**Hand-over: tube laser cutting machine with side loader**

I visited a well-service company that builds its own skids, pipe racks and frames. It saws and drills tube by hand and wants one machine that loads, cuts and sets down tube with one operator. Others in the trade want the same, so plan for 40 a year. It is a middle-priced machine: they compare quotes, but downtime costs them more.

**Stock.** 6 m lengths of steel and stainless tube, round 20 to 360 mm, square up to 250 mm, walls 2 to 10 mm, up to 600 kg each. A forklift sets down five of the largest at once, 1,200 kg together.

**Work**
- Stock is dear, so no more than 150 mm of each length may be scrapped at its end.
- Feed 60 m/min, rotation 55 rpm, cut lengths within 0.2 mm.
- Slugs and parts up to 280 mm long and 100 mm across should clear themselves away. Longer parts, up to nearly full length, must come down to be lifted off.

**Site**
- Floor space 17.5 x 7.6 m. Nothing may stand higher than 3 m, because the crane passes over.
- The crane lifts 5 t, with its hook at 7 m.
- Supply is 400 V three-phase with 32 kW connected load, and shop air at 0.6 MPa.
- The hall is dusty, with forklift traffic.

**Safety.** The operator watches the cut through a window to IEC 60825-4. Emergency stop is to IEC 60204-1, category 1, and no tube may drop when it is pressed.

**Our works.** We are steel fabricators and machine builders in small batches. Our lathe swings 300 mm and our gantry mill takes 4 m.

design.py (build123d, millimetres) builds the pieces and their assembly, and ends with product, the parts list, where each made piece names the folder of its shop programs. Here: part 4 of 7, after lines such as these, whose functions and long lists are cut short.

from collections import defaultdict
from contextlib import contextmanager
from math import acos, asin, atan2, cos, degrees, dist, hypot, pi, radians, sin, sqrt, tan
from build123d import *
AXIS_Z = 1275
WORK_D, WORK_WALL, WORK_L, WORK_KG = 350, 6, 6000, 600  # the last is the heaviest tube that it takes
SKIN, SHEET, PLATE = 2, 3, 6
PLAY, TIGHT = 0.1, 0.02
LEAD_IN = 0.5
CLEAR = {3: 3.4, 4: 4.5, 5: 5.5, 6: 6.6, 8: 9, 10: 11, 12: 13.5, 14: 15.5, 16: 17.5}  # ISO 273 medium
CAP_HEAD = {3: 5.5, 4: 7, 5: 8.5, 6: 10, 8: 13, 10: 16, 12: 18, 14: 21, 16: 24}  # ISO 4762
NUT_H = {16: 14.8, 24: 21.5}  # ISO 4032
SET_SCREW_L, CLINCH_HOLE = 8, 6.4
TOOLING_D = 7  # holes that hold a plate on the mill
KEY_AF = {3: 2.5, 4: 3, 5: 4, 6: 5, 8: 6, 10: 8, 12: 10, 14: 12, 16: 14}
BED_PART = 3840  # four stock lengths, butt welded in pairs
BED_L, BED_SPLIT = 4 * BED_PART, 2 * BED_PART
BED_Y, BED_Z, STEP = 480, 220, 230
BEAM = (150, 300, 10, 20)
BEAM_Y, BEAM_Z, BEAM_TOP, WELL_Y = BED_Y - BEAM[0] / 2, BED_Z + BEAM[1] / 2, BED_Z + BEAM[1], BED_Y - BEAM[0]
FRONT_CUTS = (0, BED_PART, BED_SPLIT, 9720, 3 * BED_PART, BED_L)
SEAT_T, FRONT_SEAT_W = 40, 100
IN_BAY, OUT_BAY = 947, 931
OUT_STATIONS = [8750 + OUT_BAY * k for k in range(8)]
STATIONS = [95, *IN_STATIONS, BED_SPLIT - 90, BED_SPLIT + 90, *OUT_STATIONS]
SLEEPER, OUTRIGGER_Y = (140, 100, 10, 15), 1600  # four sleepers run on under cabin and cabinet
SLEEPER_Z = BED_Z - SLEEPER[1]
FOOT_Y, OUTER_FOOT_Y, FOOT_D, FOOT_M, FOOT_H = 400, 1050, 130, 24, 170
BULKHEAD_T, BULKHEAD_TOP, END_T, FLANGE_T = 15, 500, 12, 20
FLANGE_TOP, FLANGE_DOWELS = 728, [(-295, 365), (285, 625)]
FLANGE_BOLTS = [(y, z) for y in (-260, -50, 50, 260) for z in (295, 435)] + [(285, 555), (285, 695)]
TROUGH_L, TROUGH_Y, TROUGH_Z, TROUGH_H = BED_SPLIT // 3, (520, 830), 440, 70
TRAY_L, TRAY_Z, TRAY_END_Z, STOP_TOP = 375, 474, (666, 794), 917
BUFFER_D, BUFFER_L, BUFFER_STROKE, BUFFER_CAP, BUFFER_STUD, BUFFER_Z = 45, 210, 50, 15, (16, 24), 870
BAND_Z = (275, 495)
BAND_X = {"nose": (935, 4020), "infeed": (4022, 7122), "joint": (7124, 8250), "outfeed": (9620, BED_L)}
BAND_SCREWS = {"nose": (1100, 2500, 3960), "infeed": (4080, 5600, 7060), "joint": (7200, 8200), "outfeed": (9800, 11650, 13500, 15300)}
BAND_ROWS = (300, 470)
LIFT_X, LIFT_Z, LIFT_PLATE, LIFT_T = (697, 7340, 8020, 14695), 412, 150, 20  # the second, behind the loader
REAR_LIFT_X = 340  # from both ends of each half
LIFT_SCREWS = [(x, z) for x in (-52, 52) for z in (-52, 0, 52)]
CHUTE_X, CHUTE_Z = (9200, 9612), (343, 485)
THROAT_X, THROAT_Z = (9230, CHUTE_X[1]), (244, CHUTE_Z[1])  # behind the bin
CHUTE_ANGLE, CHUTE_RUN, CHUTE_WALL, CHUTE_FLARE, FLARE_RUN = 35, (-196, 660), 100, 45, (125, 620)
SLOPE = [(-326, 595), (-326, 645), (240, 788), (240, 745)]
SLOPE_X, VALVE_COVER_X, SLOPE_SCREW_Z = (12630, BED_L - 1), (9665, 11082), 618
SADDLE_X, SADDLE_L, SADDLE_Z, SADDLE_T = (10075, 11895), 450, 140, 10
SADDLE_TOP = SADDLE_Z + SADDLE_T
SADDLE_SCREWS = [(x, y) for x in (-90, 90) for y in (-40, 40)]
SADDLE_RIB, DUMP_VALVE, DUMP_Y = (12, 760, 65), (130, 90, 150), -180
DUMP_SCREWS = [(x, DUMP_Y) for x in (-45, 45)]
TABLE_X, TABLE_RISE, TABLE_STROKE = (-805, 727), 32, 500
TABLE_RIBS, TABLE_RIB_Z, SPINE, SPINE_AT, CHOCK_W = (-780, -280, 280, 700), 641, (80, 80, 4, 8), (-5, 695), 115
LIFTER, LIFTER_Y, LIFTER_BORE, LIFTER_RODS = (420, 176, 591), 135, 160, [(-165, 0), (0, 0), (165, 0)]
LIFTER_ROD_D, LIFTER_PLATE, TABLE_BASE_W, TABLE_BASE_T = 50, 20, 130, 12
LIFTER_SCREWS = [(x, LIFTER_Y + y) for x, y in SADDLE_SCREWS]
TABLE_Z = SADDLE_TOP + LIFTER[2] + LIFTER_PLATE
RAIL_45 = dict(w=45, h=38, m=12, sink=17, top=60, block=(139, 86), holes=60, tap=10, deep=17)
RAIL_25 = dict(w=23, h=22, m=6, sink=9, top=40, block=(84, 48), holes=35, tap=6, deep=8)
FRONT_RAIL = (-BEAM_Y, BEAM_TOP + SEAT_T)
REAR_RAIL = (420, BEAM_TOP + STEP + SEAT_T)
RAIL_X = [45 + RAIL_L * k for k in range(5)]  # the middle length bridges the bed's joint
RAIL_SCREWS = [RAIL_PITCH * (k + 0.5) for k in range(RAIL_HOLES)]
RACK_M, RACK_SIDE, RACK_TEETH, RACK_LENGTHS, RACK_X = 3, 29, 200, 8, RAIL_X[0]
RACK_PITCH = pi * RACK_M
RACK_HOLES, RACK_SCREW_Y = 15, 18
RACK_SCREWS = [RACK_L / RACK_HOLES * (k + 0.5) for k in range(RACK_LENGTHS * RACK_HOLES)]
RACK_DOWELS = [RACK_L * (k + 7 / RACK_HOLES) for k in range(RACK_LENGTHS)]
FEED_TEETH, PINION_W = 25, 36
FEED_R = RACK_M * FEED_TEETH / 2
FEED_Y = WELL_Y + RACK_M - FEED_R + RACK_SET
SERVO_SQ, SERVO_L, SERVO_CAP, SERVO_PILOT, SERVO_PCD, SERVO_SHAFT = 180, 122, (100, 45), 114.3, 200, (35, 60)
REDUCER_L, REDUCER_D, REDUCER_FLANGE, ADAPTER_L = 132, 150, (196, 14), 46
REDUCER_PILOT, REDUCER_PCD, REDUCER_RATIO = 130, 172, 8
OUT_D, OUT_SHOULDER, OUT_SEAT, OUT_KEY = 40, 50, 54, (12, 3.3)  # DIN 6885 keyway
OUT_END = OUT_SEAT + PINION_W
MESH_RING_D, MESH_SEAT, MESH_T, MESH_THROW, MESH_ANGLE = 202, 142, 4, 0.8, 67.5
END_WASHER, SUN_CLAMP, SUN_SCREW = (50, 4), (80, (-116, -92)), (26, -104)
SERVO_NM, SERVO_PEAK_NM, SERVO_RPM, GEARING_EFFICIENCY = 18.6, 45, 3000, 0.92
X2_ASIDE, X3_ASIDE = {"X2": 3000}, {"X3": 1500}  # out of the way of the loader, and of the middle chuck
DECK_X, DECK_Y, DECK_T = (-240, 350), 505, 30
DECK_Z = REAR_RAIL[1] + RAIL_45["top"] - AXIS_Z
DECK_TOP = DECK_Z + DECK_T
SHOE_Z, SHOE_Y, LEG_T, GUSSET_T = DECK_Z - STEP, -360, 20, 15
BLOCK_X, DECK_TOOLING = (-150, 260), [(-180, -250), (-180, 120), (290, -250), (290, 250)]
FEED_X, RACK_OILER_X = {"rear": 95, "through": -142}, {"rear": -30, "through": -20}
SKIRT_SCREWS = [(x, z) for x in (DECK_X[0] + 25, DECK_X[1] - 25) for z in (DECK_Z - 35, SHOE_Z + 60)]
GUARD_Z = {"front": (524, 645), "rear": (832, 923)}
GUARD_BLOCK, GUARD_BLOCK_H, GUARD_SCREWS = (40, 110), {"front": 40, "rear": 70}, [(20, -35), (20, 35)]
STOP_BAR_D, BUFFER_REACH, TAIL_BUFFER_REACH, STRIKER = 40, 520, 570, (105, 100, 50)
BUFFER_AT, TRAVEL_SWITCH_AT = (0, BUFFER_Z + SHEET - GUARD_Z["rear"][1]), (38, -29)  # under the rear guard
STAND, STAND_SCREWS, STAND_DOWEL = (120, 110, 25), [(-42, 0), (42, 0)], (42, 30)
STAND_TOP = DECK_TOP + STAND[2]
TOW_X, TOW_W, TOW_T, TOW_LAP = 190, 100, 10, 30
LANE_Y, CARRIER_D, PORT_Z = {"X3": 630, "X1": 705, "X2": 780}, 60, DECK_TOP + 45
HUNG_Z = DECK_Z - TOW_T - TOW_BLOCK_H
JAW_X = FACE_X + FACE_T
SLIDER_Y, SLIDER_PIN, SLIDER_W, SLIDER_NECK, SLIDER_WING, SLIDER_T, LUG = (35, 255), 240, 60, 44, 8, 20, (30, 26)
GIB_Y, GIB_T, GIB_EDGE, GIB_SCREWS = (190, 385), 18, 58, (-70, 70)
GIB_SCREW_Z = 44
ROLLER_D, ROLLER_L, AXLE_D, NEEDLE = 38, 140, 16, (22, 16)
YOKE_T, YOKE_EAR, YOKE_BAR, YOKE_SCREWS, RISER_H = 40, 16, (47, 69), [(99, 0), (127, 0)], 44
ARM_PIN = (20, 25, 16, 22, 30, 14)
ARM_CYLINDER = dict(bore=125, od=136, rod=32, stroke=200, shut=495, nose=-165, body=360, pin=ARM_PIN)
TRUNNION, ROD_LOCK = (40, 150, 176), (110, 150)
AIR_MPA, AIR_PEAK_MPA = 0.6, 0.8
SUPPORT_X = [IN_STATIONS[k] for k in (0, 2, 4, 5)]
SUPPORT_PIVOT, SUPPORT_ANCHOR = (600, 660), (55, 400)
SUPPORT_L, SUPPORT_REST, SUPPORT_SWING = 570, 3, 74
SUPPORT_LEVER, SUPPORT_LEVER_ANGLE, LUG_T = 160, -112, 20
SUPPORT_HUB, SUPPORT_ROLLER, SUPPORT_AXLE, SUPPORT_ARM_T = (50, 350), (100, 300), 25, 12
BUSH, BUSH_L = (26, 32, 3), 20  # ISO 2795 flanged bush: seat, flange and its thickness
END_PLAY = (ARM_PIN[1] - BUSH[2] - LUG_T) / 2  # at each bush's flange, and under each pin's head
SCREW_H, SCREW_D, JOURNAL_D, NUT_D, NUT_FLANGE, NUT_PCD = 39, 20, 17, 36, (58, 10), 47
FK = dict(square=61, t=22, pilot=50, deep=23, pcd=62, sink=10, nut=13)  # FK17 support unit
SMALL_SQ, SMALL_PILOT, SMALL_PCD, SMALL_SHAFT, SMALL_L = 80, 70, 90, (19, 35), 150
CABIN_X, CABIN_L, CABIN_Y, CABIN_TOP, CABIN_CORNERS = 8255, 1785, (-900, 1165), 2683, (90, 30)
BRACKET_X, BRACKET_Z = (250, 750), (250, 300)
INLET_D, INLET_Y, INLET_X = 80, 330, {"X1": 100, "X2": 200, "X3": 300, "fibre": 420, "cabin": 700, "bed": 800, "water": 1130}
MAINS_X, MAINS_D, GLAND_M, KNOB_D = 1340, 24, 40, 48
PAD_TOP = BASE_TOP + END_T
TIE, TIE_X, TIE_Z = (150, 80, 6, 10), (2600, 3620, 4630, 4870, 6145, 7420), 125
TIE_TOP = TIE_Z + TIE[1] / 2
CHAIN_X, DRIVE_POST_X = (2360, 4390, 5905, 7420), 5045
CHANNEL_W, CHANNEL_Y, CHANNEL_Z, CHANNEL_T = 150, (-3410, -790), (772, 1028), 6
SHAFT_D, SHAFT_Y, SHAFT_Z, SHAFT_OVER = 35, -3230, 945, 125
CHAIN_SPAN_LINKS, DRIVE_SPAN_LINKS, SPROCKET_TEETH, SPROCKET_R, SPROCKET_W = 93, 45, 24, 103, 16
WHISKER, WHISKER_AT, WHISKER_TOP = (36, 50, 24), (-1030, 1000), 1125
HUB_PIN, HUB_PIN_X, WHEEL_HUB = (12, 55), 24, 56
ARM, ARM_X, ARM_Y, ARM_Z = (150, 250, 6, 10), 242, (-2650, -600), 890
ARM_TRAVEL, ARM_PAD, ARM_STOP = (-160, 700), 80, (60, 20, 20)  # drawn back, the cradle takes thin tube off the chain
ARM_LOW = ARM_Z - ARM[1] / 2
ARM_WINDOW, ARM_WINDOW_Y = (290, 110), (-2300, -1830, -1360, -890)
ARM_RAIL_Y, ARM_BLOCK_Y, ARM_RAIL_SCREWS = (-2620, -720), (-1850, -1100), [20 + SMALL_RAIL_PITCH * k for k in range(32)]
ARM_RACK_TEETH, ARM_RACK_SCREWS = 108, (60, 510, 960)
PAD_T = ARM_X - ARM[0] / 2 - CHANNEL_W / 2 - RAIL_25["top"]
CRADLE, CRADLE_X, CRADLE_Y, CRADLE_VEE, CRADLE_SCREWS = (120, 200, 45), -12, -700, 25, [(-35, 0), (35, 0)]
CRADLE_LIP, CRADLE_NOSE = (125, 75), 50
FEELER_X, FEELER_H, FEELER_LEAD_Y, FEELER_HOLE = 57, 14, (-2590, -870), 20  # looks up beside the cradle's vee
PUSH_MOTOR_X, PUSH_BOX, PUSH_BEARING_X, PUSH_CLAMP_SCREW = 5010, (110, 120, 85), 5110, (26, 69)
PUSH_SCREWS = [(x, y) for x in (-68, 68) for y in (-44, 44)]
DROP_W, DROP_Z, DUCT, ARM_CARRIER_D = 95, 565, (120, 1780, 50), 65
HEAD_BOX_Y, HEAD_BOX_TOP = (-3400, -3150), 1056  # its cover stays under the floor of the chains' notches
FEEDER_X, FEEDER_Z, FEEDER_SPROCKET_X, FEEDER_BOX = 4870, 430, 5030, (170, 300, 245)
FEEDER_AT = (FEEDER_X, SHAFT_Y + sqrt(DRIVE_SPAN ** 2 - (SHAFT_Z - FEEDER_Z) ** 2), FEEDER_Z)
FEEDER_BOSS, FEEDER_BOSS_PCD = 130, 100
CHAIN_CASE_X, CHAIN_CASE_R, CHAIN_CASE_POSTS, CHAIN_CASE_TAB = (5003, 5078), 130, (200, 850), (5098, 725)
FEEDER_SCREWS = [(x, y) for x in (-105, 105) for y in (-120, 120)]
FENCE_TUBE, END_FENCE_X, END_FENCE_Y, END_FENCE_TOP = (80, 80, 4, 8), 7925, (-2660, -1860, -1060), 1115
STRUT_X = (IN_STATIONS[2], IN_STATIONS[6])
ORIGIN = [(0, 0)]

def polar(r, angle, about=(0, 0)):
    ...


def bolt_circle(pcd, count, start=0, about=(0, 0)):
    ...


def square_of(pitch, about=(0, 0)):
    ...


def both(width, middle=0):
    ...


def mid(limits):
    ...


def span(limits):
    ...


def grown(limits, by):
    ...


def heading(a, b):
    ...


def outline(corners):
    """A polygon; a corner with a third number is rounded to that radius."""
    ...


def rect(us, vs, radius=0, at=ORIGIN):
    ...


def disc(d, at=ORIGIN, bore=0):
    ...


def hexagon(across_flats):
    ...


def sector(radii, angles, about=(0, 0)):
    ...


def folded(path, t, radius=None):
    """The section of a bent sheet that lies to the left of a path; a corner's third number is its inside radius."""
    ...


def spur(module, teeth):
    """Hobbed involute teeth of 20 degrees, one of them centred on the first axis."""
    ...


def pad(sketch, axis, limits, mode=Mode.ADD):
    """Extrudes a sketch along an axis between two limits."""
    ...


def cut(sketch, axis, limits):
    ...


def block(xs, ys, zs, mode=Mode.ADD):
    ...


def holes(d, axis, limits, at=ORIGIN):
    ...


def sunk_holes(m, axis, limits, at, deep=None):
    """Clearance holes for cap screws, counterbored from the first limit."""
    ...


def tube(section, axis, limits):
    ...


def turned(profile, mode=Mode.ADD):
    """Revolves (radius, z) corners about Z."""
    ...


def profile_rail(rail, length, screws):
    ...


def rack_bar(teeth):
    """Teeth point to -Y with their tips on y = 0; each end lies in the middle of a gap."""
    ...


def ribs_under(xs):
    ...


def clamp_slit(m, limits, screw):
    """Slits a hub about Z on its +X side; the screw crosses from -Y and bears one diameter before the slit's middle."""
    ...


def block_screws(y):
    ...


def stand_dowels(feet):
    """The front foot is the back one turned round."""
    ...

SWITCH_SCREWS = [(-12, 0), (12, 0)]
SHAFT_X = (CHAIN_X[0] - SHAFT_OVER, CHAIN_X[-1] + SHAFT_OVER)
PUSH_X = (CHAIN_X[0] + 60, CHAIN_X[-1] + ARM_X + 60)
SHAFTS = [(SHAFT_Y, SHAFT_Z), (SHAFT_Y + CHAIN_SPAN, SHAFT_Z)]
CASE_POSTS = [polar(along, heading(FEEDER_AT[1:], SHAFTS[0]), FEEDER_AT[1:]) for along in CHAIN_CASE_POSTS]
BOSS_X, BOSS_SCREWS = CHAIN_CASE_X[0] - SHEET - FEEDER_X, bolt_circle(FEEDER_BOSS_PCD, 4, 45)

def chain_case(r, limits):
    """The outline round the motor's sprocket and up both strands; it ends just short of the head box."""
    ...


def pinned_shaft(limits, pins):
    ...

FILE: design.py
def make_chain_case_back():
    with BuildPart() as piece:
        thick = (CHAIN_CASE_X[0] - SHEET, CHAIN_CASE_X[0])
        chain_case(CHAIN_CASE_R, thick)
        holes(50, "X", thick, [FEEDER_AT[1:]])
        holes(CLEAR[8], "X", thick, [(FEEDER_AT[1] + y, FEEDER_Z + z) for y, z in BOSS_SCREWS])
        holes(CLEAR[6], "X", thick, CASE_POSTS)
    return piece.part


def make_chain_case_rim():
    with BuildPart() as piece:
        slope, inside = heading(FEEDER_AT[1:], SHAFTS[0]), CHAIN_CASE_R - SKIN
        pad(sector((inside, CHAIN_CASE_R), both(180, slope + 180), FEEDER_AT[1:]), "X", CHAIN_CASE_X)
        for side in both(180, slope):
            roots = [polar(r, side, FEEDER_AT[1:]) for r in (inside, CHAIN_CASE_R)]
            length = int((HEAD_BOX_Y[1] + PLATE + 1 - roots[0][0]) / cos(radians(slope)))
            pad(outline([*roots, *[polar(length, slope, root) for root in reversed(roots)]]), "X", CHAIN_CASE_X)
    return piece.part


def make_chain_case_lid():
    """With back and rim it shuts in the drive chain; its tab is screwed to the drive post."""
    with BuildPart() as piece:
        x, post, tab = CHAIN_CASE_X[1], HEAD_BOX_Y[1], both(40, CHAIN_CASE_TAB[1])
        chain_case(CHAIN_CASE_R, (x, x + SKIN))
        block((x, x + SKIN), (post + PLATE, post + 150), (tab[0], CHANNEL_Z[0]))
        pad(folded([(x, post + 50), (x, post), (CHAIN_CASE_TAB[0] + 10, post)], SKIN), "Z", tab)
        holes(CLEAR[6], "X", (x, x + SKIN), CASE_POSTS)
        holes(CLEAR[6], "Y", (post, post + SKIN), [CHAIN_CASE_TAB])
    return piece.part


def make_case_spacer():
    with BuildPart() as piece:
        pad(hexagon(13), "Z", (0, span(CHAIN_CASE_X)))
        for end in (0, span(CHAIN_CASE_X)):
            holes(6, "Z", both(28, end))
    return piece.part


def make_chain_feeler():
    """A tube that nears the idler bends its whisker aside, and the chains drop to a quarter of their speed."""
    with BuildPart() as piece:
        width, length, high = WHISKER
        pad(rect(both(width), both(length), 3), "Z", (0, high))
        pad(disc(6, [(0, high / 2)]), "Y", (WHISKER_AT[1] - WHISKER_TOP, 0))
        sunk_holes(5, "Z", (high, 0), SWITCH_SCREWS, high - FEELER_H)
    return piece.part


def make_chain_shaft():
    with BuildPart() as piece:
        pinned_shaft(SHAFT_X, [*CHAIN_X, FEEDER_SPROCKET_X])
    return piece.part


def make_idler_shaft():
    with BuildPart() as piece:
        pinned_shaft(both(2 * SHAFT_OVER), [0])
    return piece.part


def make_transfer_shaft():
    with BuildPart() as piece:
        pinned_shaft(PUSH_X, [x + ARM_X for x in CHAIN_X])
    return piece.part


def make_transfer_pinion():
    with BuildPart() as piece:
        teeth = both(RACK_SIDE - 1)
        pad(spur(RACK_M, FEED_TEETH), "Z", teeth)
        pad(disc(WHEEL_HUB), "Z", (0, HUB_PIN_X + 14))
        holes(SHAFT_D + 0.03, "Z", (teeth[0], HUB_PIN_X + 14))
        holes(HUB_PIN[0], "X", both(WHEEL_HUB), [(0, HUB_PIN_X)])
    return piece.part


def make_motor_plate():
    with BuildPart() as piece:
        thick = (0, FEEDER_AT[2] - FEEDER_BOX[2] - TIE_TOP)
        pad(rect(both(FEEDER_BOX[0] + 100), both(FEEDER_BOX[1] + 20), 8), "Z", thick)
        holes(12, "Z", thick, FEEDER_SCREWS)
    return piece.part


def make_chain_motor():
    """From its output axis: worm box on feet, finned motor, brake and fan cowl towards the front."""
    with BuildPart() as piece:
        width, length, drop = FEEDER_BOX
        pad(rect(both(length), (-drop + 10, 140), 30), "X", both(width))
        block(both(width + 80), both(length), (-drop, 20 - drop))
        pad(disc(230), "Y", (-500, -length / 2))
        pad(disc(14, bolt_circle(236, 24)), "Y", (-500, -length / 2 - 60))
        revolve(outline([(0, -500), (138, -500), (138, -650, 35), (0, -650)]), Axis.Y)
        holes(10, "Y", (-650, -640), bolt_circle(160, 16) + bolt_circle(100, 10))
        block(both(110), (-420, -300), (100, 172))
        pad(disc(FEEDER_BOSS), "X", (0, BOSS_X))
        holes(8, "X", (BOSS_X - 18, BOSS_X), BOSS_SCREWS)
        holes(45 + PLAY, "X", (20 - width / 2, BOSS_X))
        holes(120 + PLAY, "X", both(40 + PLAY))
        holes(CLEAR[12], "Z", (-drop, 20 - drop), FEEDER_SCREWS)
    return piece.part


def make_chain_motor_shaft():
    with BuildPart() as piece:
        wheel = FEEDER_SPROCKET_X - FEEDER_AT[0]
        pad(disc(45), "X", (22 - FEEDER_BOX[0] / 2, wheel - SPROCKET_W / 2))
        pad(disc(120), "X", both(40))
        pad(disc(SHAFT_D), "X", (0, wheel + HUB_PIN_X + 16))
        holes(HUB_PIN[0] - 2 * TIGHT, "Z", both(SHAFT_D), [(wheel + HUB_PIN_X, 0)])
    return piece.part


def make_transfer_motor():
    with BuildPart() as piece:
        width, length, drop = PUSH_BOX
        pad(rect(both(length), (5 - drop, 65), 15), "X", both(width))
        block(both(width + 50), both(length), (-drop, 10 - drop))
        pad(rect(both(SMALL_SQ), both(SMALL_SQ), 8), "Y", (-length / 2 - SMALL_L, 0))
        holes(55 + PLAY, "X", both(width))
        holes(80 + PLAY, "X", both(30 + PLAY))
        holes(CLEAR[6], "Z", (-drop, 10 - drop), PUSH_SCREWS)
    return piece.part


def make_transfer_motor_hub():
    with BuildPart() as piece:
        collar = both(22, PUSH_CLAMP_SCREW[1])
        pad(disc(55, bore=SHAFT_D + 1), "Z", (-PUSH_BOX[0] / 2, collar[0]))
        pad(disc(80, bore=SHAFT_D + 1), "Z", both(30))
        pad(disc(76, bore=SHAFT_D), "Z", collar)
        clamp_slit(8, collar, PUSH_CLAMP_SCREW)
    return piece.part


def make_transfer_arm():
    with BuildPart() as piece:
        tube(ARM, "Y", ARM_Y)
        cut(rect(both(ARM_WINDOW[0]), both(ARM_WINDOW[1]), 20, [(y, 0) for y in ARM_WINDOW_Y]), "X", (0, ARM[0]))
        holes(TOOLING_D, "X", both(ARM[0]), [(y, z) for y in grown(ARM_Y, -60) for z in (-85, 85)])
        holes(6, "X", (-ARM[0], 0), [(ARM_RAIL_Y[0] + y, 0) for y in ARM_RAIL_SCREWS])
        holes(6, "Z", (0, ARM[1]), [(CRADLE_X + x, CRADLE_Y + y) for x, y in CRADLE_SCREWS])
        holes(5, "Z", (0, ARM[1]), [(FEELER_X, CRADLE_Y + y) for y, _ in SWITCH_SCREWS])
        holes(FEELER_HOLE, "Z", (0, ARM[1]), [(0, FEELER_LEAD_Y[1])])
        holes(FEELER_HOLE, "Z", (-ARM[1], 0), [(0, FEELER_LEAD_Y[0])])
    return piece.part


def make_arm_cap():
    with BuildPart() as piece:
        pad(rect(both(ARM[0]), both(ARM[1]), ARM[3]), "Y", both(SHEET))
    return piece.part


def make_arm_drop():
    """Takes the moving end of the arm's cable carrier."""
    with BuildPart() as piece:
        pad(rect(both(DROP_W), (DROP_Z - ARM_LOW, 0)), "Y", both(CHANNEL_T))
    return piece.part


def make_arm_stop():
    with BuildPart() as piece:
        block((-ARM_STOP[0], 0), both(ARM_STOP[1]), both(ARM_STOP[2]))
    return piece.part


def make_rack_bar():
    with BuildPart() as piece:
        block((-20, 0), (0, 1010), (-25, 0))
        holes(8, "X", (-20, 0), [(y, RACK_SCREW_Y - RACK_SIDE) for y in ARM_RACK_SCREWS])
    return piece.part


def make_arm_rack():
    with BuildPart() as piece:
        rack_bar(ARM_RACK_TEETH)
        sunk_holes(8, "Z", (RACK_SIDE, 0), [(x, RACK_SCREW_Y) for x in ARM_RACK_SCREWS])
    return piece.part


def make_arm_rail():
    with BuildPart() as piece:
        profile_rail(RAIL_25, span(ARM_RAIL_Y), ARM_RAIL_SCREWS)
    return piece.part


def make_block_pad():
    with BuildPart() as piece:
        block((0, PAD_T), both(ARM_PAD), both(ARM_PAD))
        holes(CLEAR[6], "X", (0, PAD_T), square_of(RAIL_25["holes"]))
    return piece.part


def make_cradle():
    """The largest tube creeps off the chain lower than it would have to climb to pass the far lip."""
    with BuildPart() as piece:
        (width, length, high), (far, lip) = CRADLE, CRADLE_LIP
        near, floor, cap = -length / 2, high - CRADLE_VEE, ARM_Y[1] + SHEET + 1 - CRADLE_Y
        vee = [(near, high), (near + 10, high), (-15, floor, 12), (15, floor, 12), (far - 10, lip), (far, lip)]
        pad(outline([(near, 0), *vee, (far, -CRADLE_NOSE), (cap, -CRADLE_NOSE), (cap, 0)]), "X", both(width))
        sunk_holes(6, "Z", (floor, 0), CRADLE_SCREWS)
    return piece.part


def make_tube_sensor():
    with BuildPart() as piece:
        pad(rect(both(36), both(16), 2), "Z", (0, FEELER_H))
        holes(CLEAR[5], "Z", (0, FEELER_H), SWITCH_SCREWS)
    return piece.part


def make_carrier_duct():
    with BuildPart() as piece:
        left, right = both(DUCT[0])
        pad(folded([(left, DUCT[2]), (left, 0), (right, 0), (right, DUCT[2])], SKIN), "Y", (-DUCT[1], 0))
    return piece.part


def make_fence_foot():
    with BuildPart() as piece:
        tube(FENCE_TUBE, "X", (TIE_X[-1] + TIE[0] / 2 - END_FENCE_X, FENCE_TUBE[0] / 2))
    return piece.part


def make_fence_post():
    with BuildPart() as piece:
        tube(FENCE_TUBE, "Z", (0, END_FENCE_TOP - FENCE_TUBE[1] - TIE_TOP))
    return piece.part


def make_fence_rail():
    """Lines up the ends of the tubes on the chains."""
    with BuildPart() as piece:
        tube(FENCE_TUBE, "Y", both(END_FENCE_Y[2] - END_FENCE_Y[0] + FENCE_TUBE[0]))
    return piece.part


def make_fence_cap():
    with BuildPart() as piece:
        pad(rect(both(FENCE_TUBE[0]), both(FENCE_TUBE[1]), FENCE_TUBE[3]), "Y", both(SHEET))
    return piece.part


# ======== Standard parts; screws in what turns or travels are set with thread locker
def cap_screw(m, length):
    turned([(0, -length), (m / 2 - 0.5, -length), (m / 2, 0.5 - length), (m / 2, 0), (CAP_HEAD[m] / 2, 0), (CAP_HEAD[m] / 2, m), (0, m)])
    cut(hexagon(KEY_AF[m]), "Z", (0.45 * m, m))


def button_screw(m, length):
    r, high = {5: 4.75, 6: 5.25}[m], 0.55 * m
    turned([(0, -length), (m / 2, -length), (m / 2, 0), (r, 0), (r, 0.15 * high), (0.8 * r, 0.6 * high), (0.45 * r, high), (0, high)])
    cut(hexagon(KEY_AF[m] - 1), "Z", (0.3 * high, high))


def hex_nut(m, across_flats, high):
    pad(hexagon(across_flats), "Z", (0, high))
    holes(m, "Z", (0, high))


def dowel(d, length):
    r = d / 2
    turned([(0, 0), (r - LEAD_IN, 0), (r, 2 * LEAD_IN), (r, length - 2 * LEAD_IN), (r - LEAD_IN, length), (0, length)])


def make_nut_m24():
    with BuildPart() as piece:
        hex_nut(24, 36, NUT_H[24])
    return piece.part


def make_nut_m16():
    with BuildPart() as piece:
        hex_nut(16, 24, NUT_H[16])
    return piece.part


def make_lock_nut():
    with BuildPart() as piece:
        hex_nut(JOURNAL_D, 24, FK["nut"])
    return piece.part


def make_clinch_nut():
    with BuildPart() as piece:
        pad(disc(8.7, bore=5), "Z", (0, 2))
        pad(disc(CLINCH_HOLE, bore=5), "Z", (-0.9, 0))
    return piece.part


def grommet(hole, bore):
    r = hole / 2
    turned([(bore / 2, -8), (r - 1, -8), (r + 0.4, -7), (r + 0.4, 0), (r + 4, 0), (r + 4, 3, 2), (bore / 2, 3, 2)])


def make_grommet():
    with BuildPart() as piece:
        grommet(INLET_D, 68)
    return piece.part


def make_small_grommet():
    with BuildPart() as piece:
        grommet(FEELER_HOLE, 12)
    return piece.part


def make_cable_gland():
    with BuildPart() as piece:
        pad(hexagon(50), "Z", (0, 28))
        turned([(0, -15), (GLAND_M / 2, -15), (GLAND_M / 2, 28), (24, 28), (24, 42, 8), (0, 42)])
        holes(MAINS_D, "Z", (-15, 42))
    return piece.part


def make_gland_nut():
    with BuildPart() as piece:
        hex_nut(GLAND_M, 50, 7)
    return piece.part


def make_set_screw():
    with BuildPart() as piece:
        pad(disc(6), "Z", (-SET_SCREW_L, 0))
        cut(hexagon(3), "Z", (-3, 0))
    return piece.part


def make_hub_pin():
    with BuildPart() as piece:
        dowel(*HUB_PIN)
    return piece.part


def make_dowel_6x40():
    with BuildPart() as piece:
        dowel(6, 40)
    return piece.part


def make_dowel_8x40():
    with BuildPart() as piece:
        dowel(8, 40)
    return piece.part


def make_dowel_10x40():
    with BuildPart() as piece:
        dowel(10, 40)
    return piece.part


def make_dowel_12x28():
    with BuildPart() as piece:
        dowel(12, 28)
    return piece.part


def make_dowel_20x40():
    with BuildPart() as piece:
        dowel(20, 40)
    return piece.part


def make_black_screw_m6x12():
    with BuildPart() as piece:
        button_screw(6, 12)
    return piece.part


def make_cover_screw_m5x8():
    with BuildPart() as piece:
        button_screw(5, 8)
    return piece.part


def make_cover_screw_m5x16():
    with BuildPart() as piece:
        button_screw(5, 16)
    return piece.part


def make_cover_screw_m6x12():
    with BuildPart() as piece:
        button_screw(6, 12)
    return piece.part


def make_screw_m3x6():
    with BuildPart() as piece:
        cap_screw(3, 6)
    return piece.part


def make_screw_m4x12():
    with BuildPart() as piece:
        cap_screw(4, 12)
    return piece.part


def make_screw_m5x10():
    with BuildPart() as piece:
        cap_screw(5, 10)
    return piece.part


def make_screw_m5x12():
    with BuildPart() as piece:
        cap_screw(5, 12)
    return piece.part


def make_screw_m5x20():
    with BuildPart() as piece:
        cap_screw(5, 20)
    return piece.part


def make_screw_m5x40():
    with BuildPart() as piece:
        cap_screw(5, 40)
    return piece.part


def make_screw_m6x16():
    with BuildPart() as piece:
        cap_screw(6, 16)
    return piece.part


def make_screw_m6x20():
    with BuildPart() as piece:
        cap_screw(6, 20)
    return piece.part


def make_screw_m6x25():
    with BuildPart() as piece:
        cap_screw(6, 25)
    return piece.part


def make_screw_m6x40():
    with BuildPart() as piece:
        cap_screw(6, 40)
    return piece.part


def make_screw_m6x45():
    with BuildPart() as piece:
        cap_screw(6, 45)
    return piece.part


def make_screw_m6x60():
    with BuildPart() as piece:
        cap_screw(6, 60)
    return piece.part


def make_screw_m6x65():
    with BuildPart() as piece:
        cap_screw(6, 65)
    return piece.part


def make_screw_m8x16():
    with BuildPart() as piece:
        cap_screw(8, 16)
    return piece.part


def make_screw_m8x25():
    with BuildPart() as piece:
        cap_screw(8, 25)
    return piece.part


def make_screw_m8x35():
    with BuildPart() as piece:
        cap_screw(8, 35)
    return piece.part


def make_screw_m8x60():
    with BuildPart() as piece:
        cap_screw(8, 60)
    return piece.part


def make_screw_m8x80():
    with BuildPart() as piece:
        cap_screw(8, 80)
    return piece.part


def make_screw_m8x100():
    with BuildPart() as piece:
        cap_screw(8, 100)
    return piece.part


def make_screw_m10x16():
    with BuildPart() as piece:
        cap_screw(10, 16)
    return piece.part


def make_screw_m10x20():
    with BuildPart() as piece:
        cap_screw(10, 20)
    return piece.part


def make_screw_m10x25():
    with BuildPart() as piece:
        cap_screw(10, 25)
    return piece.part


def make_screw_m10x30():
    with BuildPart() as piece:
        cap_screw(10, 30)
    return piece.part


def make_screw_m10x35():
    with BuildPart() as piece:
        cap_screw(10, 35)
    return piece.part


def make_screw_m10x45():
    with BuildPart() as piece:
        cap_screw(10, 45)
    return piece.part


def make_screw_m10x50():
    with BuildPart() as piece:
        cap_screw(10, 50)
    return piece.part


def make_screw_m10x90():
    with BuildPart() as piece:
        cap_screw(10, 90)
    return piece.part


def make_screw_m12x25():
    with BuildPart() as piece:
        cap_screw(12, 25)
    return piece.part


def make_screw_m12x40():
    with BuildPart() as piece:
        cap_screw(12, 40)
    return piece.part


def make_screw_m12x45():
    with BuildPart() as piece:
        cap_screw(12, 45)
    return piece.part


def make_screw_m14x30():
    with BuildPart() as piece:
        cap_screw(14, 30)
    return piece.part


def make_screw_m14x40():
    with BuildPart() as piece:
        cap_screw(14, 40)
    return piece.part


def make_screw_m16x50():
    with BuildPart() as piece:
        cap_screw(16, 50)
    return piece.part


def make_screw_m16x60():
    with BuildPart() as piece:
        cap_screw(16, 60)
    return piece.part


# ======== Putting it together: each step places copies, and notes their body, their joins and their way in
WAYS = {"+X": (1, 0, 0), "-X": (-1, 0, 0), "+Y": (0, 1, 0), "-Y": (0, -1, 0), "+Z": (0, 0, 1), "-Z": (0, 0, -1)}
HERE = Location()
places, bodies = defaultdict(list), {"frame": []}
joins, joints, stops, loops, couples, drives, cables = [], [], [], [], [], [], []
benches = [[]]
sites, welded = {}, {}


def facing(way, level, at=(0, 0)):
    """A place whose Z points along `way`, at `level` on that axis and at the sketch point `at`."""
    u, v = at
    origin, first = {"X": ((level, u, v), "+Y"), "Y": ((u, level, v), "+X"), "Z": ((u, v, level), "+X")}[way[1]]
    return Plane(origin, WAYS[first], WAYS[way]).location


def row(xs, y=0, z=0):
    return [Pos(x, y, z) for x in xs]


def join(kind, these, those):
    """Joins copies in pairs, or all of one list to a single copy; the longer list is shared out evenly."""
    count = max(len(these), len(those))
    joins.extend([these[k * len(these) // count], those[k * len(those) // count], kind] for k in range(count))


def weld(these, *others):
    for those in others:
        join("weld", these, those)
    return these


def stop(joint, at, a, b):
    stops.append({"joint": joint, "at": at, "between": [a[0], b[0]]})


def drive(joint, by, rated, peak, speed, **more):
    drives.append({"joint": joint, "by": by, "rated": round(rated), "peak": round(peak), "speed": round(speed), **more})


def air_drive(joint, by, newtons_per_mpa, speed, **more):
    drive(joint, by, AIR_MPA * newtons_per_mpa, AIR_PEAK_MPA * newtons_per_mpa, speed, **more)


def couple(follower, driver, ratio, a, b, **more):
    couples.append({"follows": follower.body, "drive": driver.body, "ratio": ratio, "between": [a[0], b[0]], **more})


def piston_area(cylinder):
    return pi * cylinder["bore"] ** 2 / 4


class Site:
    """A body, and the coordinates in which its pieces are placed."""

    def __init__(self, body, frame=HERE):
        self.body, self.frame = body, frame
        bodies.setdefault(body, [])

    def at(self, place):
        return Site(self.body, self.frame * place)

    def beside(self, other):
        """This body in another site's coordinates."""
        return Site(self.body, other.frame)

    def point(self, p=(0, 0, 0)):
        return [round(v, 4) for v in (self.frame * Pos(*p)).position]

    def way(self, way):
        return [round(v, 6) for v in (self.frame * Pos(*WAYS.get(way, way))).position - self.frame.position]

    def via(self, *points, bend=None):
        """Corners of a cable that are fast to this body."""
        return [(self.body, Vector(self.point(p)), bend) for p in points]

    def add(self, piece, at=HERE):
        names = []
        for place in at if isinstance(at, list) else [at]:
            places[piece].append(self.frame * place)
            names.append(f"{piece}-{len(places[piece])}")
        bodies[self.body] += names
        return names

    def step(self, names, way="+Z", travel=100):
        """way: where the copies come from, a list of moves from their place outward, or "threaded" for a chain."""
        if isinstance(way, list):
            how = {"path": [self.way(move) for move in way]}
        else:
            how = {"in_place": way} if way == "threaded" else {"from": self.way(way), "travel": travel}
        benches[-1].append({"put": list(names), **how})
        return names

    def put(self, piece, at=HERE, way="+Z", travel=100):
        return self.step(self.add(piece, at), way, travel)

    def each(self, piece, at, way="+Z", travel=100):
        return [name for place in at for name in self.put(piece, place, way, travel)]

    def screws(self, piece, way, level, points=ORIGIN, beyond=5):
        """Screws whose heads face `way` and bear at `level`; they start `beyond` their own length away."""
        length = int(piece.rpartition("x")[2]) if piece[-1].isdigit() else 45
        return self.put(piece, [facing(way, level, p) for p in points], way, length + beyond)

    def press_in(self, piece, sheet, way, level, points):
        join("press", self.put(piece, [facing(way, level, p) for p in points], way, 12), sheet)

    def dowels(self, piece, way, level, points, *into):
        """Dowels that are driven in from `way` until their ends lie at `level`."""
        length = int(piece.rpartition("x")[2])
        pins = self.put(piece, [facing(way, level, p) * Pos(0, 0, -length) for p in points], way, length + 5)
        for those in into:
            join("press", pins, those)

    @contextmanager
    def bench(self, name, way="+Z", travel=500):
        """What is put inside is built aside, and then comes in as one."""
        benches.append([])
        yield
        steps = benches.pop()
        benches[-1].append({"group": name, "steps": steps})
        self.step([f"@{name}"], way, travel)

    def joint(self, kind, name, axis, at=(0, 0, 0), **more):
        joints.append({"name": name, "type": kind, "on": self.body, "moves": name, "at": self.point(at), "axis": self.way(axis), **more})
        sites[name] = Site(name, self.frame)
        return sites[name]

    def loop(self, other, axis, at=(0, 0, 0), **more):
        loops.append({"between": [self.body, other.body], "at": self.point(at), "axis": self.way(axis), **more})


GROUND = Site("frame")


def air_cylinder(site, name, pieces, length, way, travel=60):
    """A cylinder that swings about the site's Z, with its rod's eye `length` along X."""
    case = site.joint("hinge", f"{name} cylinder", "+Z")
    rod = case.joint("slide", f"{name} rod", "+X").at(Pos(length, 0, 0))
    return rod, site.step(case.add(pieces[0]) + rod.add(pieces[1]), way, travel)


def fit_feet(foot, m, spots, under):
    """The nut under the wall carries the load and locks the stud."""
    GROUND.put(f"Nut M{m}", [Pos(x, y, under - NUT_H[m]) for x, y in spots], "-Z", 30)
    GROUND.put(foot, [Pos(x, y, 0) for x, y in spots], "-Z", 90)

def weld_bed_half(half):
    """One of the two weldments."""
    low, high = half * BED_SPLIT, (half + 1) * BED_SPLIT
    front, rear, rear_seats, troughs, bulkheads = {}, {}, {}, {}, {}

    def over(lengths, x):
        return lengths[max(start for start in lengths if start <= x)]

    for name, x in zip(("Front beam A", "Front beam B", "Chute beam", "Front beam C", "Front beam D"), FRONT_CUTS):
        if low <= x < high:
            front[x] = weld(GROUND.put(name, Pos(x, -BEAM_Y, BEAM_Z)), *list(front.values())[-1:])
    for x in (x for x in STATIONS if low < x < high):
        kind = "Cabin sleeper" if x in OUT_STATIONS[:2] else "Cabinet sleeper" if x in OUT_STATIONS[2:4] else "Sleeper"
        sleeper = weld(GROUND.put(kind, Pos(x, 0, BED_Z - SLEEPER[1] / 2), "-Z"), over(front, x))
        bulkheads[x] = weld(GROUND.put("Bulkhead", Pos(x, 0, 0)), sleeper, over(front, x))
    if half:
        sill = GROUND.at(Pos(mid(THROAT_X), -WELL_Y - BEAM[2], CHUTE_Z[0]) * Rot(CHUTE_ANGLE, 0, 0))
        chute = weld(sill.put("Chute", way="+Y", travel=400), front[BED_SPLIT])
    for x, end in ((low, Pos(low, 0, 0)), (low + BED_PART, Pos(high, 0, 0) * Rot(0, 180, 0))):
        rear[x] = weld(GROUND.put("Rear beam", Pos(0, BEAM_Y, BEAM_Z + STEP) * end), *rear.values())
        rear_seats[x] = weld(GROUND.put(f"Rear seat {'ABCD'[x // BED_PART]}", Pos(x, BEAM_Y, BEAM_TOP + STEP)), rear[x])
        weld(GROUND.put("Datum strip", Pos(x, 0, REAR_RAIL[1])), rear_seats[x])
        seat = GROUND.put(("Front seat", "Front seat B", "Front seat C", "Front seat D")[x // BED_PART], Pos(x, -BEAM_Y, BEAM_TOP))
        weld(seat, *[front[start] for start in front if x <= start < x + BED_PART])
        weld(GROUND.put("Rail fence", Pos(x, -BEAM_Y - FRONT_SEAT_W / 2, 0), "-Y"), seat)
    for x in range(low, high, TROUGH_L):
        troughs[x] = GROUND.put("Cable trough", Pos(x, 0, TROUGH_Z))
    for x, bulkhead in bulkheads.items():
        weld(bulkhead, over(rear, x), over(troughs, x))
    near_joint = BED_SPLIT - FLANGE_T * (1 - half)
    flange = weld(GROUND.put("Joint flange", Pos(near_joint, 0, 0), "-X" if half else "+X"), over(front, near_joint), over(rear, near_joint))
    if half:
        end = weld(GROUND.put("Right end plate", Pos(BED_L, 0, 0), "+X"), over(front, BED_L), over(rear, BED_L), over(rear_seats, BED_L))
        welded["right stop"] = weld(GROUND.put("Stop block", Pos(BED_L, BED_Y, 0)), end, over(rear_seats, BED_L))
        saddles = [weld(GROUND.put("Saddle", Pos(x, 0, 0), "-Z", 400), over(front, x), over(rear, x)) for x in SADDLE_X]
        for side in (-1, 1):
            rib = Pos(SADDLE_X[1] + side * (SADDLE_L - SADDLE_RIB[0]) / 2, 0, SADDLE_TOP)
            weld(GROUND.put("Saddle rib", rib, [(30 * side, 0, 0), (0, 0, -120)]), saddles[1])
        for x in ribs_under(VALVE_COVER_X) + ribs_under(SLOPE_X):
            weld(GROUND.put("Slope rib", Pos(x, 0, 0)), bulkheads[x])
        weld(GROUND.put("Cabin bracket", row(CABIN_X + x for x in BRACKET_X), "-Y"), front[BED_SPLIT])
        weld(chute, rear[BED_SPLIT])
    else:
        end = weld(GROUND.put("Left end plate", way="-X"), front[0], rear[0])
        tray = weld(GROUND.put("End tray", way="-X"), end)
        brace = weld(GROUND.put("Tray brace", Pos(0, REAR_RAIL[0], 0), travel=400), tray, end)
        welded["left stop"] = weld(GROUND.put("Tray end", Pos(-TRAY_L - FLANGE_T, 0, 0), "-X"), tray, brace)
        weld(GROUND.put("Loader strut", row(STRUT_X, 0, PAD_TOP), "-Y"), front[0] + front[BED_PART])
        for x in reversed(SUPPORT_X):
            for piece, (u, z), width, station in (("Support cheek", SUPPORT_PIVOT, SUPPORT_HUB[1], x + IN_BAY), ("Support lug", SUPPORT_ANCHOR, TRUNNION[2], x)):
                sides = both(width + 2 * (BUSH[2] + END_PLAY) + LUG_T)
                welded[piece, x] = weld(GROUND.put(piece, [Pos(x + u, y, z) for y in sides], travel=400), bulkheads[station])
    return flange, [name for seat in rear_seats.values() for name in seat]


def build_bed():
    """The rear rail is pushed against the datum strip, and the front rail is set parallel to it from a carriage."""
    flange, seats = weld_bed_half(0)
    with GROUND.bench("outfeed bed", "+X"):
        far_flange, far_seats = weld_bed_half(1)
    GROUND.dowels("Dowel 20x40", "-X", BED_SPLIT - FLANGE_T, FLANGE_DOWELS, flange, far_flange)
    GROUND.put("Screw M16x60", [facing("-X", BED_SPLIT - FLANGE_T, p) for p in FLANGE_BOLTS], [(-250, 0, 0), (0, 0, 700)])
    GROUND.put("Nut M16", [facing("+X", BED_SPLIT + FLANGE_T, p) for p in FLANGE_BOLTS], "+X", 30)
    fit_feet("Foot", FOOT_M, [(x, y) for x in STATIONS for y in both(2 * FOOT_Y)] + [(x, OUTER_FOOT_Y) for x in OUT_STATIONS[:2]], SLEEPER_Z)
    for y, z in (FRONT_RAIL, REAR_RAIL):
        GROUND.each("Main rail", row(reversed(RAIL_X), y, z), [(-60, 0, 0), (0, 0, 200)])
        GROUND.screws("Screw M12x40", "+Z", z + RAIL_45["h"] - RAIL_45["sink"], [(start + x, y) for start in RAIL_X for x in RAIL_SCREWS])
    rack, top = GROUND.put("Rack", Pos(RACK_X, WELL_Y, REAR_RAIL[1])), REAR_RAIL[1] + RACK_SIDE
    GROUND.screws("Screw M8x35", "+Z", top - 9, [(RACK_X + x, WELL_Y + RACK_SCREW_Y) for x in RACK_SCREWS])
    GROUND.dowels("Dowel 8x40", "+Z", top, [(RACK_X + x, WELL_Y + RACK_SCREW_Y) for x in RACK_DOWELS], rack, seats + far_seats)
    rear_x = [x for start in (0, BED_SPLIT) for x in grown((start, start + BED_SPLIT), -REAR_LIFT_X)]
    lifting = row(LIFT_X, -BED_Y, LIFT_Z) + [place * Rot(0, 0, 180) for place in row(rear_x, BED_Y, BEAM_Z + STEP)]
    for k, site in enumerate(map(GROUND.at, lifting), 1):
        with site.bench(f"lifting point {k}", "-Y", 100):
            weld(site.put("Lifting plate"), site.put("Lifting eye", Pos(0, -LIFT_T, 0), "-Y"))
        site.screws("Screw M10x30", "-Y", -LIFT_T, LIFT_SCREWS)
    for piece, (name, (start, _)) in zip(("Nose band", "Infeed band", "Joint cover", "Outfeed band"), BAND_X.items()):
        GROUND.put(piece, Pos(start, -BED_Y, 0), "-Y", 150)
        GROUND.screws("Black screw M6x12", "-Y", -BED_Y - SKIN, [(x, z) for x in BAND_SCREWS[name] for z in BAND_ROWS])
    join("glue", GROUND.put("Nose trim", Pos(BAND_X["nose"][0], -BED_Y, mid(BAND_Z)), "-Y"), ["Front beam A-1"])
    return rack


def build_outfeed():
    """The third chuck grips parts of up to 1.8 m at their middle; longer ones lie on the table, and it slides back off their end."""
    valves, saddle = (GROUND.at(Pos(x, 0, 0)) for x in SADDLE_X)
    for piece in ("Valve island", "Dump valve"):
        valves.put(piece, Pos(0, 0, SADDLE_TOP), travel=700)
    valves.screws("Screw M10x25", "-Z", SADDLE_Z, SADDLE_SCREWS + DUMP_SCREWS)
    table, seat = saddle.joint("slide", "table", "+Z", (0, LIFTER_Y, TABLE_Z), range=[0, TABLE_STROKE]), Pos(0, LIFTER_Y, SADDLE_TOP)
    lifter = saddle.step(saddle.add("Lifter", seat) + table.add("Lifter ram", seat), travel=700)
    saddle.screws("Screw M10x25", "-Z", SADDLE_Z, LIFTER_SCREWS)
    with table.bench("catch table"):
        base = table.put("Table base", Pos(0, LIFTER_Y, TABLE_Z))
        ribs = weld(table.put("Table rib", row(TABLE_RIBS[1:3])), base)
        spine = table.put("Table spine", Pos(0, *SPINE_AT), "-X", span(TABLE_X))
        for way, x in zip(("-X", "+X"), TABLE_RIBS[::3]):
            ribs += table.put("Table rib", Pos(x, 0, 0), way)
        top = table.put("Catch table", Pos(0, 0, TABLE_RISE))
        weld(ribs, spine, top)
        weld(table.put("Table chock", Pos(0, 0, TABLE_RISE)), top)
    table.put("Screw M10x30", [Pos(x, y, TABLE_Z + TABLE_BASE_T) for x, y in LIFTER_SCREWS], travel=300)
    for end in (0, TABLE_STROKE):
        stop("table", end, lifter[1:], lifter)
    air_drive("table", lifter, pi * LIFTER_BORE ** 2 / 4, 200, brake=True)
    for piece, xs in (("Valve cover", VALVE_COVER_X), ("Slope cover", SLOPE_X)):
        GROUND.put(piece, Pos(xs[0], 0, 0))
        GROUND.screws("Cover screw M6x12", "-Y", SLOPE[0][0] - SHEET, [(x, SLOPE_SCREW_Z) for x in ribs_under(xs)])


def build_support(name, x):
    """An air cylinder in a position loop swings the roller up under the tube, and follows a turning square's underside."""
    bay = GROUND.at(Pos(x, 0, 0))
    pivot = bay.at(Pos(SUPPORT_PIVOT[0], 0, SUPPORT_PIVOT[1]))
    arm = pivot.joint("hinge", name, "-Y", range=[0, SUPPORT_SWING], after=X2_ASIDE)
    beam, crank = arm.at(Rot(0, -SUPPORT_REST, 0)), arm.at(Rot(0, -SUPPORT_LEVER_ANGLE, 0))
    sides = list(zip(("-Y", "+Y"), (-1, 1)))
    for piece, at, width in (("Support cheek", SUPPORT_PIVOT, SUPPORT_HUB[1]), ("Support lug", SUPPORT_ANCHOR, TRUNNION[2])):
        for (way, side), plate in zip(sides, welded[piece, x]):
            join("press", bay.at(facing(way, side * (width / 2 + END_PLAY), at)).put("Pivot bush", way="-Z", travel=40), [plate])
    eye = polar(SUPPORT_LEVER, SUPPORT_LEVER_ANGLE, SUPPORT_PIVOT)
    slant = heading(SUPPORT_ANCHOR, eye)
    anchor = bay.at(facing("-Y", 0, SUPPORT_ANCHOR) * Rot(0, 0, slant))
    rod, cylinder = air_cylinder(anchor, name, ("Support cylinder", "Support rod"), dist(SUPPORT_ANCHOR, eye), [(220, 0, 0), (*polar(700, 90 - slant), 0)])
    for way, side in sides:
        sites[f"{name} cylinder"].beside(bay).screws("Arm pin", way, side * TRUNNION[2] / 2, [SUPPORT_ANCHOR])
    reach = SUPPORT_ROLLER[1] + 1
    with arm.bench(name):
        hub = beam.put("Support hub")
        weld(crank.put("Support lever", Pos(0, ARM_PIN[1] / 2, 0), "+Y", 200), hub)
        for way, side in sides:
            weld(beam.put("Support arm", Pos(0, side * (reach + SUPPORT_ARM_T) / 2, 0), way), hub)
        axle = beam.at(facing("+Y", 0, (SUPPORT_L, 0)))
        with beam.bench(f"{name} roller", "+X", 150):
            axle.put("Support axle")
            for way, side in sides:
                beam.put("Support roller", facing(way, side * PLAY, (SUPPORT_L, 0)), way, 170)
        for way, side in sides:
            beam.screws("Screw M10x30", way, side * (reach / 2 + SUPPORT_ARM_T), [(SUPPORT_L, 0)])
    for way, side in sides:
        arm.screws("Arm pin", way, side * SUPPORT_HUB[1] / 2)
    crank.screws("Arm pin", "-Y", ARM_PIN[1] / 2, [(SUPPORT_LEVER, 0)])
    rod.loop(arm, "+Z")
    raised = SUPPORT_LEVER_ANGLE + SUPPORT_SWING
    least_arm = SUPPORT_LEVER * sin(radians(heading(SUPPORT_ANCHOR, polar(SUPPORT_LEVER, raised, SUPPORT_PIVOT)) - raised))
    air_drive(name, cylinder, piston_area(ARM_CYLINDER) * least_arm / 1000, 40, brake=True)


def fit_pinion(output, pinion):
    wheel = output.put(pinion, Pos(0, 0, OUT_SEAT), travel=50)
    output.put("End washer", Pos(0, 0, OUT_END), travel=20)
    output.screws("Screw M12x25", "+Z", OUT_END + END_WASHER[1])
    return wheel


def fit_main_drive(site, name, pinion, phase, plug=0):
    """Mesh ring, reducer, pinion and servo on the face z = 0 of the site. Returns the pinion's body, its copy and the servo's two."""
    site.put("Mesh ring", way="-Z", travel=20)
    site = site.at(Pos(0, 0, -MESH_T))
    output = site.at(Rot(0, 0, phase)).joint("hinge", f"{name} pinion", "+Z")
    rotor = site.joint("hinge", f"{name} rotor", "+Z", (0, 0, -REDUCER_L))
    shaft, sun = output.add("Reducer output"), rotor.add("Reducer input")
    if pinion == "Feed pinion":  # passes through the pilot bore
        with site.bench(f"{name} reducer", "-Z", 200):
            site.step(site.add("Reducer") + shaft + sun)
            wheel = fit_pinion(output, pinion)
    else:
        site.step(site.add("Reducer") + shaft + sun, "-Z")
        wheel = fit_pinion(output, pinion)
    site.screws("Screw M10x35", "-Z", -REDUCER_FLANGE[1], bolt_circle(REDUCER_PCD, 4), REDUCER_L)
    flange = Pos(0, 0, -REDUCER_L) * Rot(0, 0, plug)
    servo = site.step(site.add("Servo", flange) + rotor.add("Servo rotor", flange), "-Z", SERVO_SHAFT[1] + 5)
    site.screws("Screw M12x40", "-Z", -REDUCER_L - 18, bolt_circle(SERVO_PCD, 4, 45), SERVO_L)
    rotor.screws("Screw M8x25", "-Y", -8, [SUN_SCREW], SERVO_SQ / 2)
    join("clamp", sun, servo[1:])
    couple(rotor, output, REDUCER_RATIO, sun, shaft, unit=True)
    sites[f"{name} plug"] = site.at(flange * Pos(0, -0.72 * SERVO_SQ, SERVO_SQ / 8 - SERVO_L))
    return output, wheel, servo


def servo_drive(joint, servo, gain, speed):
    """gain: what one N m of the motor gives at the joint."""
    drive(joint, servo, SERVO_NM * gain * GEARING_EFFICIENCY, SERVO_PEAK_NM * gain * GEARING_EFFICIENCY, speed)


def guard_sites(site, tail):
    end = Pos(DECK_X[0], 0, 0) if tail else Pos(DECK_X[1], 0, 0)
    return {side: site.at(end * Pos(0, y, GUARD_Z[side][1] - SHEET - AXIS_Z) * Rot(0, 0, 180 * tail)) for side, y in (("front", FRONT_RAIL[0]), ("rear", REAR_RAIL[0]))}


def build_carriage(axis, x, kind, travel, rack, **joint):
    """A stepped weldment on four guide blocks, with its feed drive. Returns its site and its buffers."""
    site = GROUND.at(Pos(x, 0, AXIS_Z)).joint("slide", axis, "+X", (0, REAR_RAIL[0], DECK_Z), range=travel, **joint)
    for along in reversed(BLOCK_X):
        site.put("Main block", [Pos(along, y, z - AXIS_Z) for y, z in (FRONT_RAIL, REAR_RAIL)], [(-x - along - TRAY_L / 2, 0, 0), (0, 0, 400)])
    ends = (False, True) if kind == "rear" else (False,)
    with site.bench(f"{axis} carriage"):
        shoe = site.put("Carriage shoe", Pos(0, 0, SHOE_Z))
        leg = weld(site.put("Carriage leg", Pos(0, -DECK_Y, 0)), shoe)
        gussets = weld(site.put("Carriage gusset", row(grown(DECK_X, -20))), shoe, leg)
        top = welded["deck", axis] = weld(site.put("Rear deck" if kind == "rear" else "Chuck deck", Pos(0, 0, DECK_Z)), leg, gussets)
        arm = weld(site.put("Long tow arm" if axis == "X2" else "Tow arm", Pos(TOW_X, DECK_Y - TOW_LAP, DECK_Z), "-Z"), top)
        level, way = (DECK_Z, "+Z") if axis == "X2" else (HUNG_Z, "-Z")
        weld(site.put("Tow block", Pos(TOW_X, LANE_Y[axis], level), way), arm)
        if kind == "through":
            weld(site.put("Striker", Pos(DECK_X[0], REAR_RAIL[0], DECK_Z), "-X"), top)
        for tail in ends:
            for (side, guard_site), plate in zip(guard_sites(site, tail).items(), (shoe, top)):
                seat = weld(guard_site.put(f"{side.title()} guard block", way="+X"), plate)
                if side == "rear":
                    weld(guard_site.put("Tail stop bar" if tail else "Stop bar", way="+X"), seat)
        buffers = [guard_sites(site, tail)["rear"].screws("Buffer", "+X", reach - BUFFER_L, [BUFFER_AT]) for tail, reach in zip(ends, (BUFFER_REACH, TAIL_BUFFER_REACH))]
    site.screws("Screw M10x35", "+Z", DECK_TOP - 11, block_screws(REAR_RAIL[0]))
    site.screws("Screw M10x35", "+Z", SHOE_Z + DECK_T - 11, block_screws(FRONT_RAIL[0]))
    site.put("Skirt", Pos(0, -DECK_Y, 0), "-Y")
    site.screws("Cover screw M6x12", "-Y", -DECK_Y - SKIN, SKIRT_SCREWS)
    for tail in ends:
        for side, guard_site in guard_sites(site, tail).items():
            if side == "rear":
                guard_site.put("Travel switch", facing("-X", 0, TRAVEL_SWITCH_AT), "-X", 60)
            guard_site.put(f"{side.title()}{' tail' * tail} guard", travel=130)
            guard_site.screws("Black screw M6x12", "+Z", SHEET, GUARD_SCREWS)
    site.put("Lubricator", Pos(RACK_OILER_X[kind], WELL_Y + RACK_M, DECK_TOP), travel=60)
    on_rack = x + FEED_X[kind] - RACK_X
    mount = site.at(Plane((FEED_X[kind], FEED_Y, DECK_TOP), WAYS["+Y"], WAYS["-Z"]).location)
    output, pinion, servo = fit_main_drive(mount, axis, "Feed pinion", -degrees(on_rack % RACK_PITCH / FEED_R), 90)
    couple(output, site, -degrees(1 / FEED_R), pinion, rack)
    servo_drive(axis, servo, REDUCER_RATIO * 1000 / FEED_R, 1250)
    return site, buffers


def fit_housing(site, name, plate, at, feet, way="+Z"):
    """The feet are ground to the axis' height after welding; they are shifted until a test bar runs true, then reamed and dowelled."""
    with site.bench(name, way):
        soles = site.put("Housing foot", [Pos(x, y, DECK_TOP) * Rot(0, 0, 180 * (y < 0)) for x, y in feet])
        housing = weld(site.put(plate, at), soles)
    site.screws("Screw M16x50", "+Z", STAND_TOP, [(x + u, y + v) for x, y in feet for u, v in STAND_SCREWS])
    site.dowels("Dowel 10x40", "+Z", STAND_TOP, stand_dowels(feet), soles, welded["deck", site.body])
    return housing


def fit_slider(face, name, **joint):
    """One slider with its gibs, along the site's Y."""
    jaw = face.at(Pos(JAW_X, WORK_D / 2, 0)).joint("slide", name, "+Y", **joint)
    jaw.put("Jaw slider", way="+X")
    face.put("Gib", [Pos(JAW_X, mid(GIB_Y), 0) * Rot(turn, 0, 0) for turn in (0, 180)], "+X")
    face.screws("Screw M8x25", "+X", JAW_X + GIB_T - 9, [(mid(GIB_Y) + y, z) for y in GIB_SCREWS for z in both(2 * GIB_SCREW_Z)])
    return jaw


def fit_roller(yoke):
    axle = yoke.at(Pos(YOKE_T / 2, ROLLER_D / 2, 0))
    with yoke.bench(f"{yoke.body} yoke", "+X", 100):
        roller = axle.put("Jaw roller")
        for way, z in zip(("-Z", "+Z"), both(ROLLER_L - NEEDLE[1])):
            join("press", axle.put("Needle bearing", Pos(0, 0, z), way, 30), roller)
        yoke.put("Roller yoke", way="+Y")
        axle.put("Roller axle", travel=200)
        yoke.put("Set screw", facing("+X", (YOKE_T + AXLE_D) / 2 + SET_SCREW_L, (ROLLER_D / 2, (ROLLER_L + YOKE_EAR) / 2)), "+X", 20)


def fit_jaw(slider, raised, grips):
    if raised:
        slider.put("Yoke riser", Pos(SLIDER_T, 0, 0), "+X")
    seat = slider.at(Pos(SLIDER_T + RISER_H * raised, 0, 0))
    if grips:
        seat.put("Toothed jaw", way="+X")
    else:
        fit_roller(seat)
    seat.screws("Screw M10x90" if raised else "Screw M10x45", "+X", YOKE_T - 11, YOKE_SCREWS)
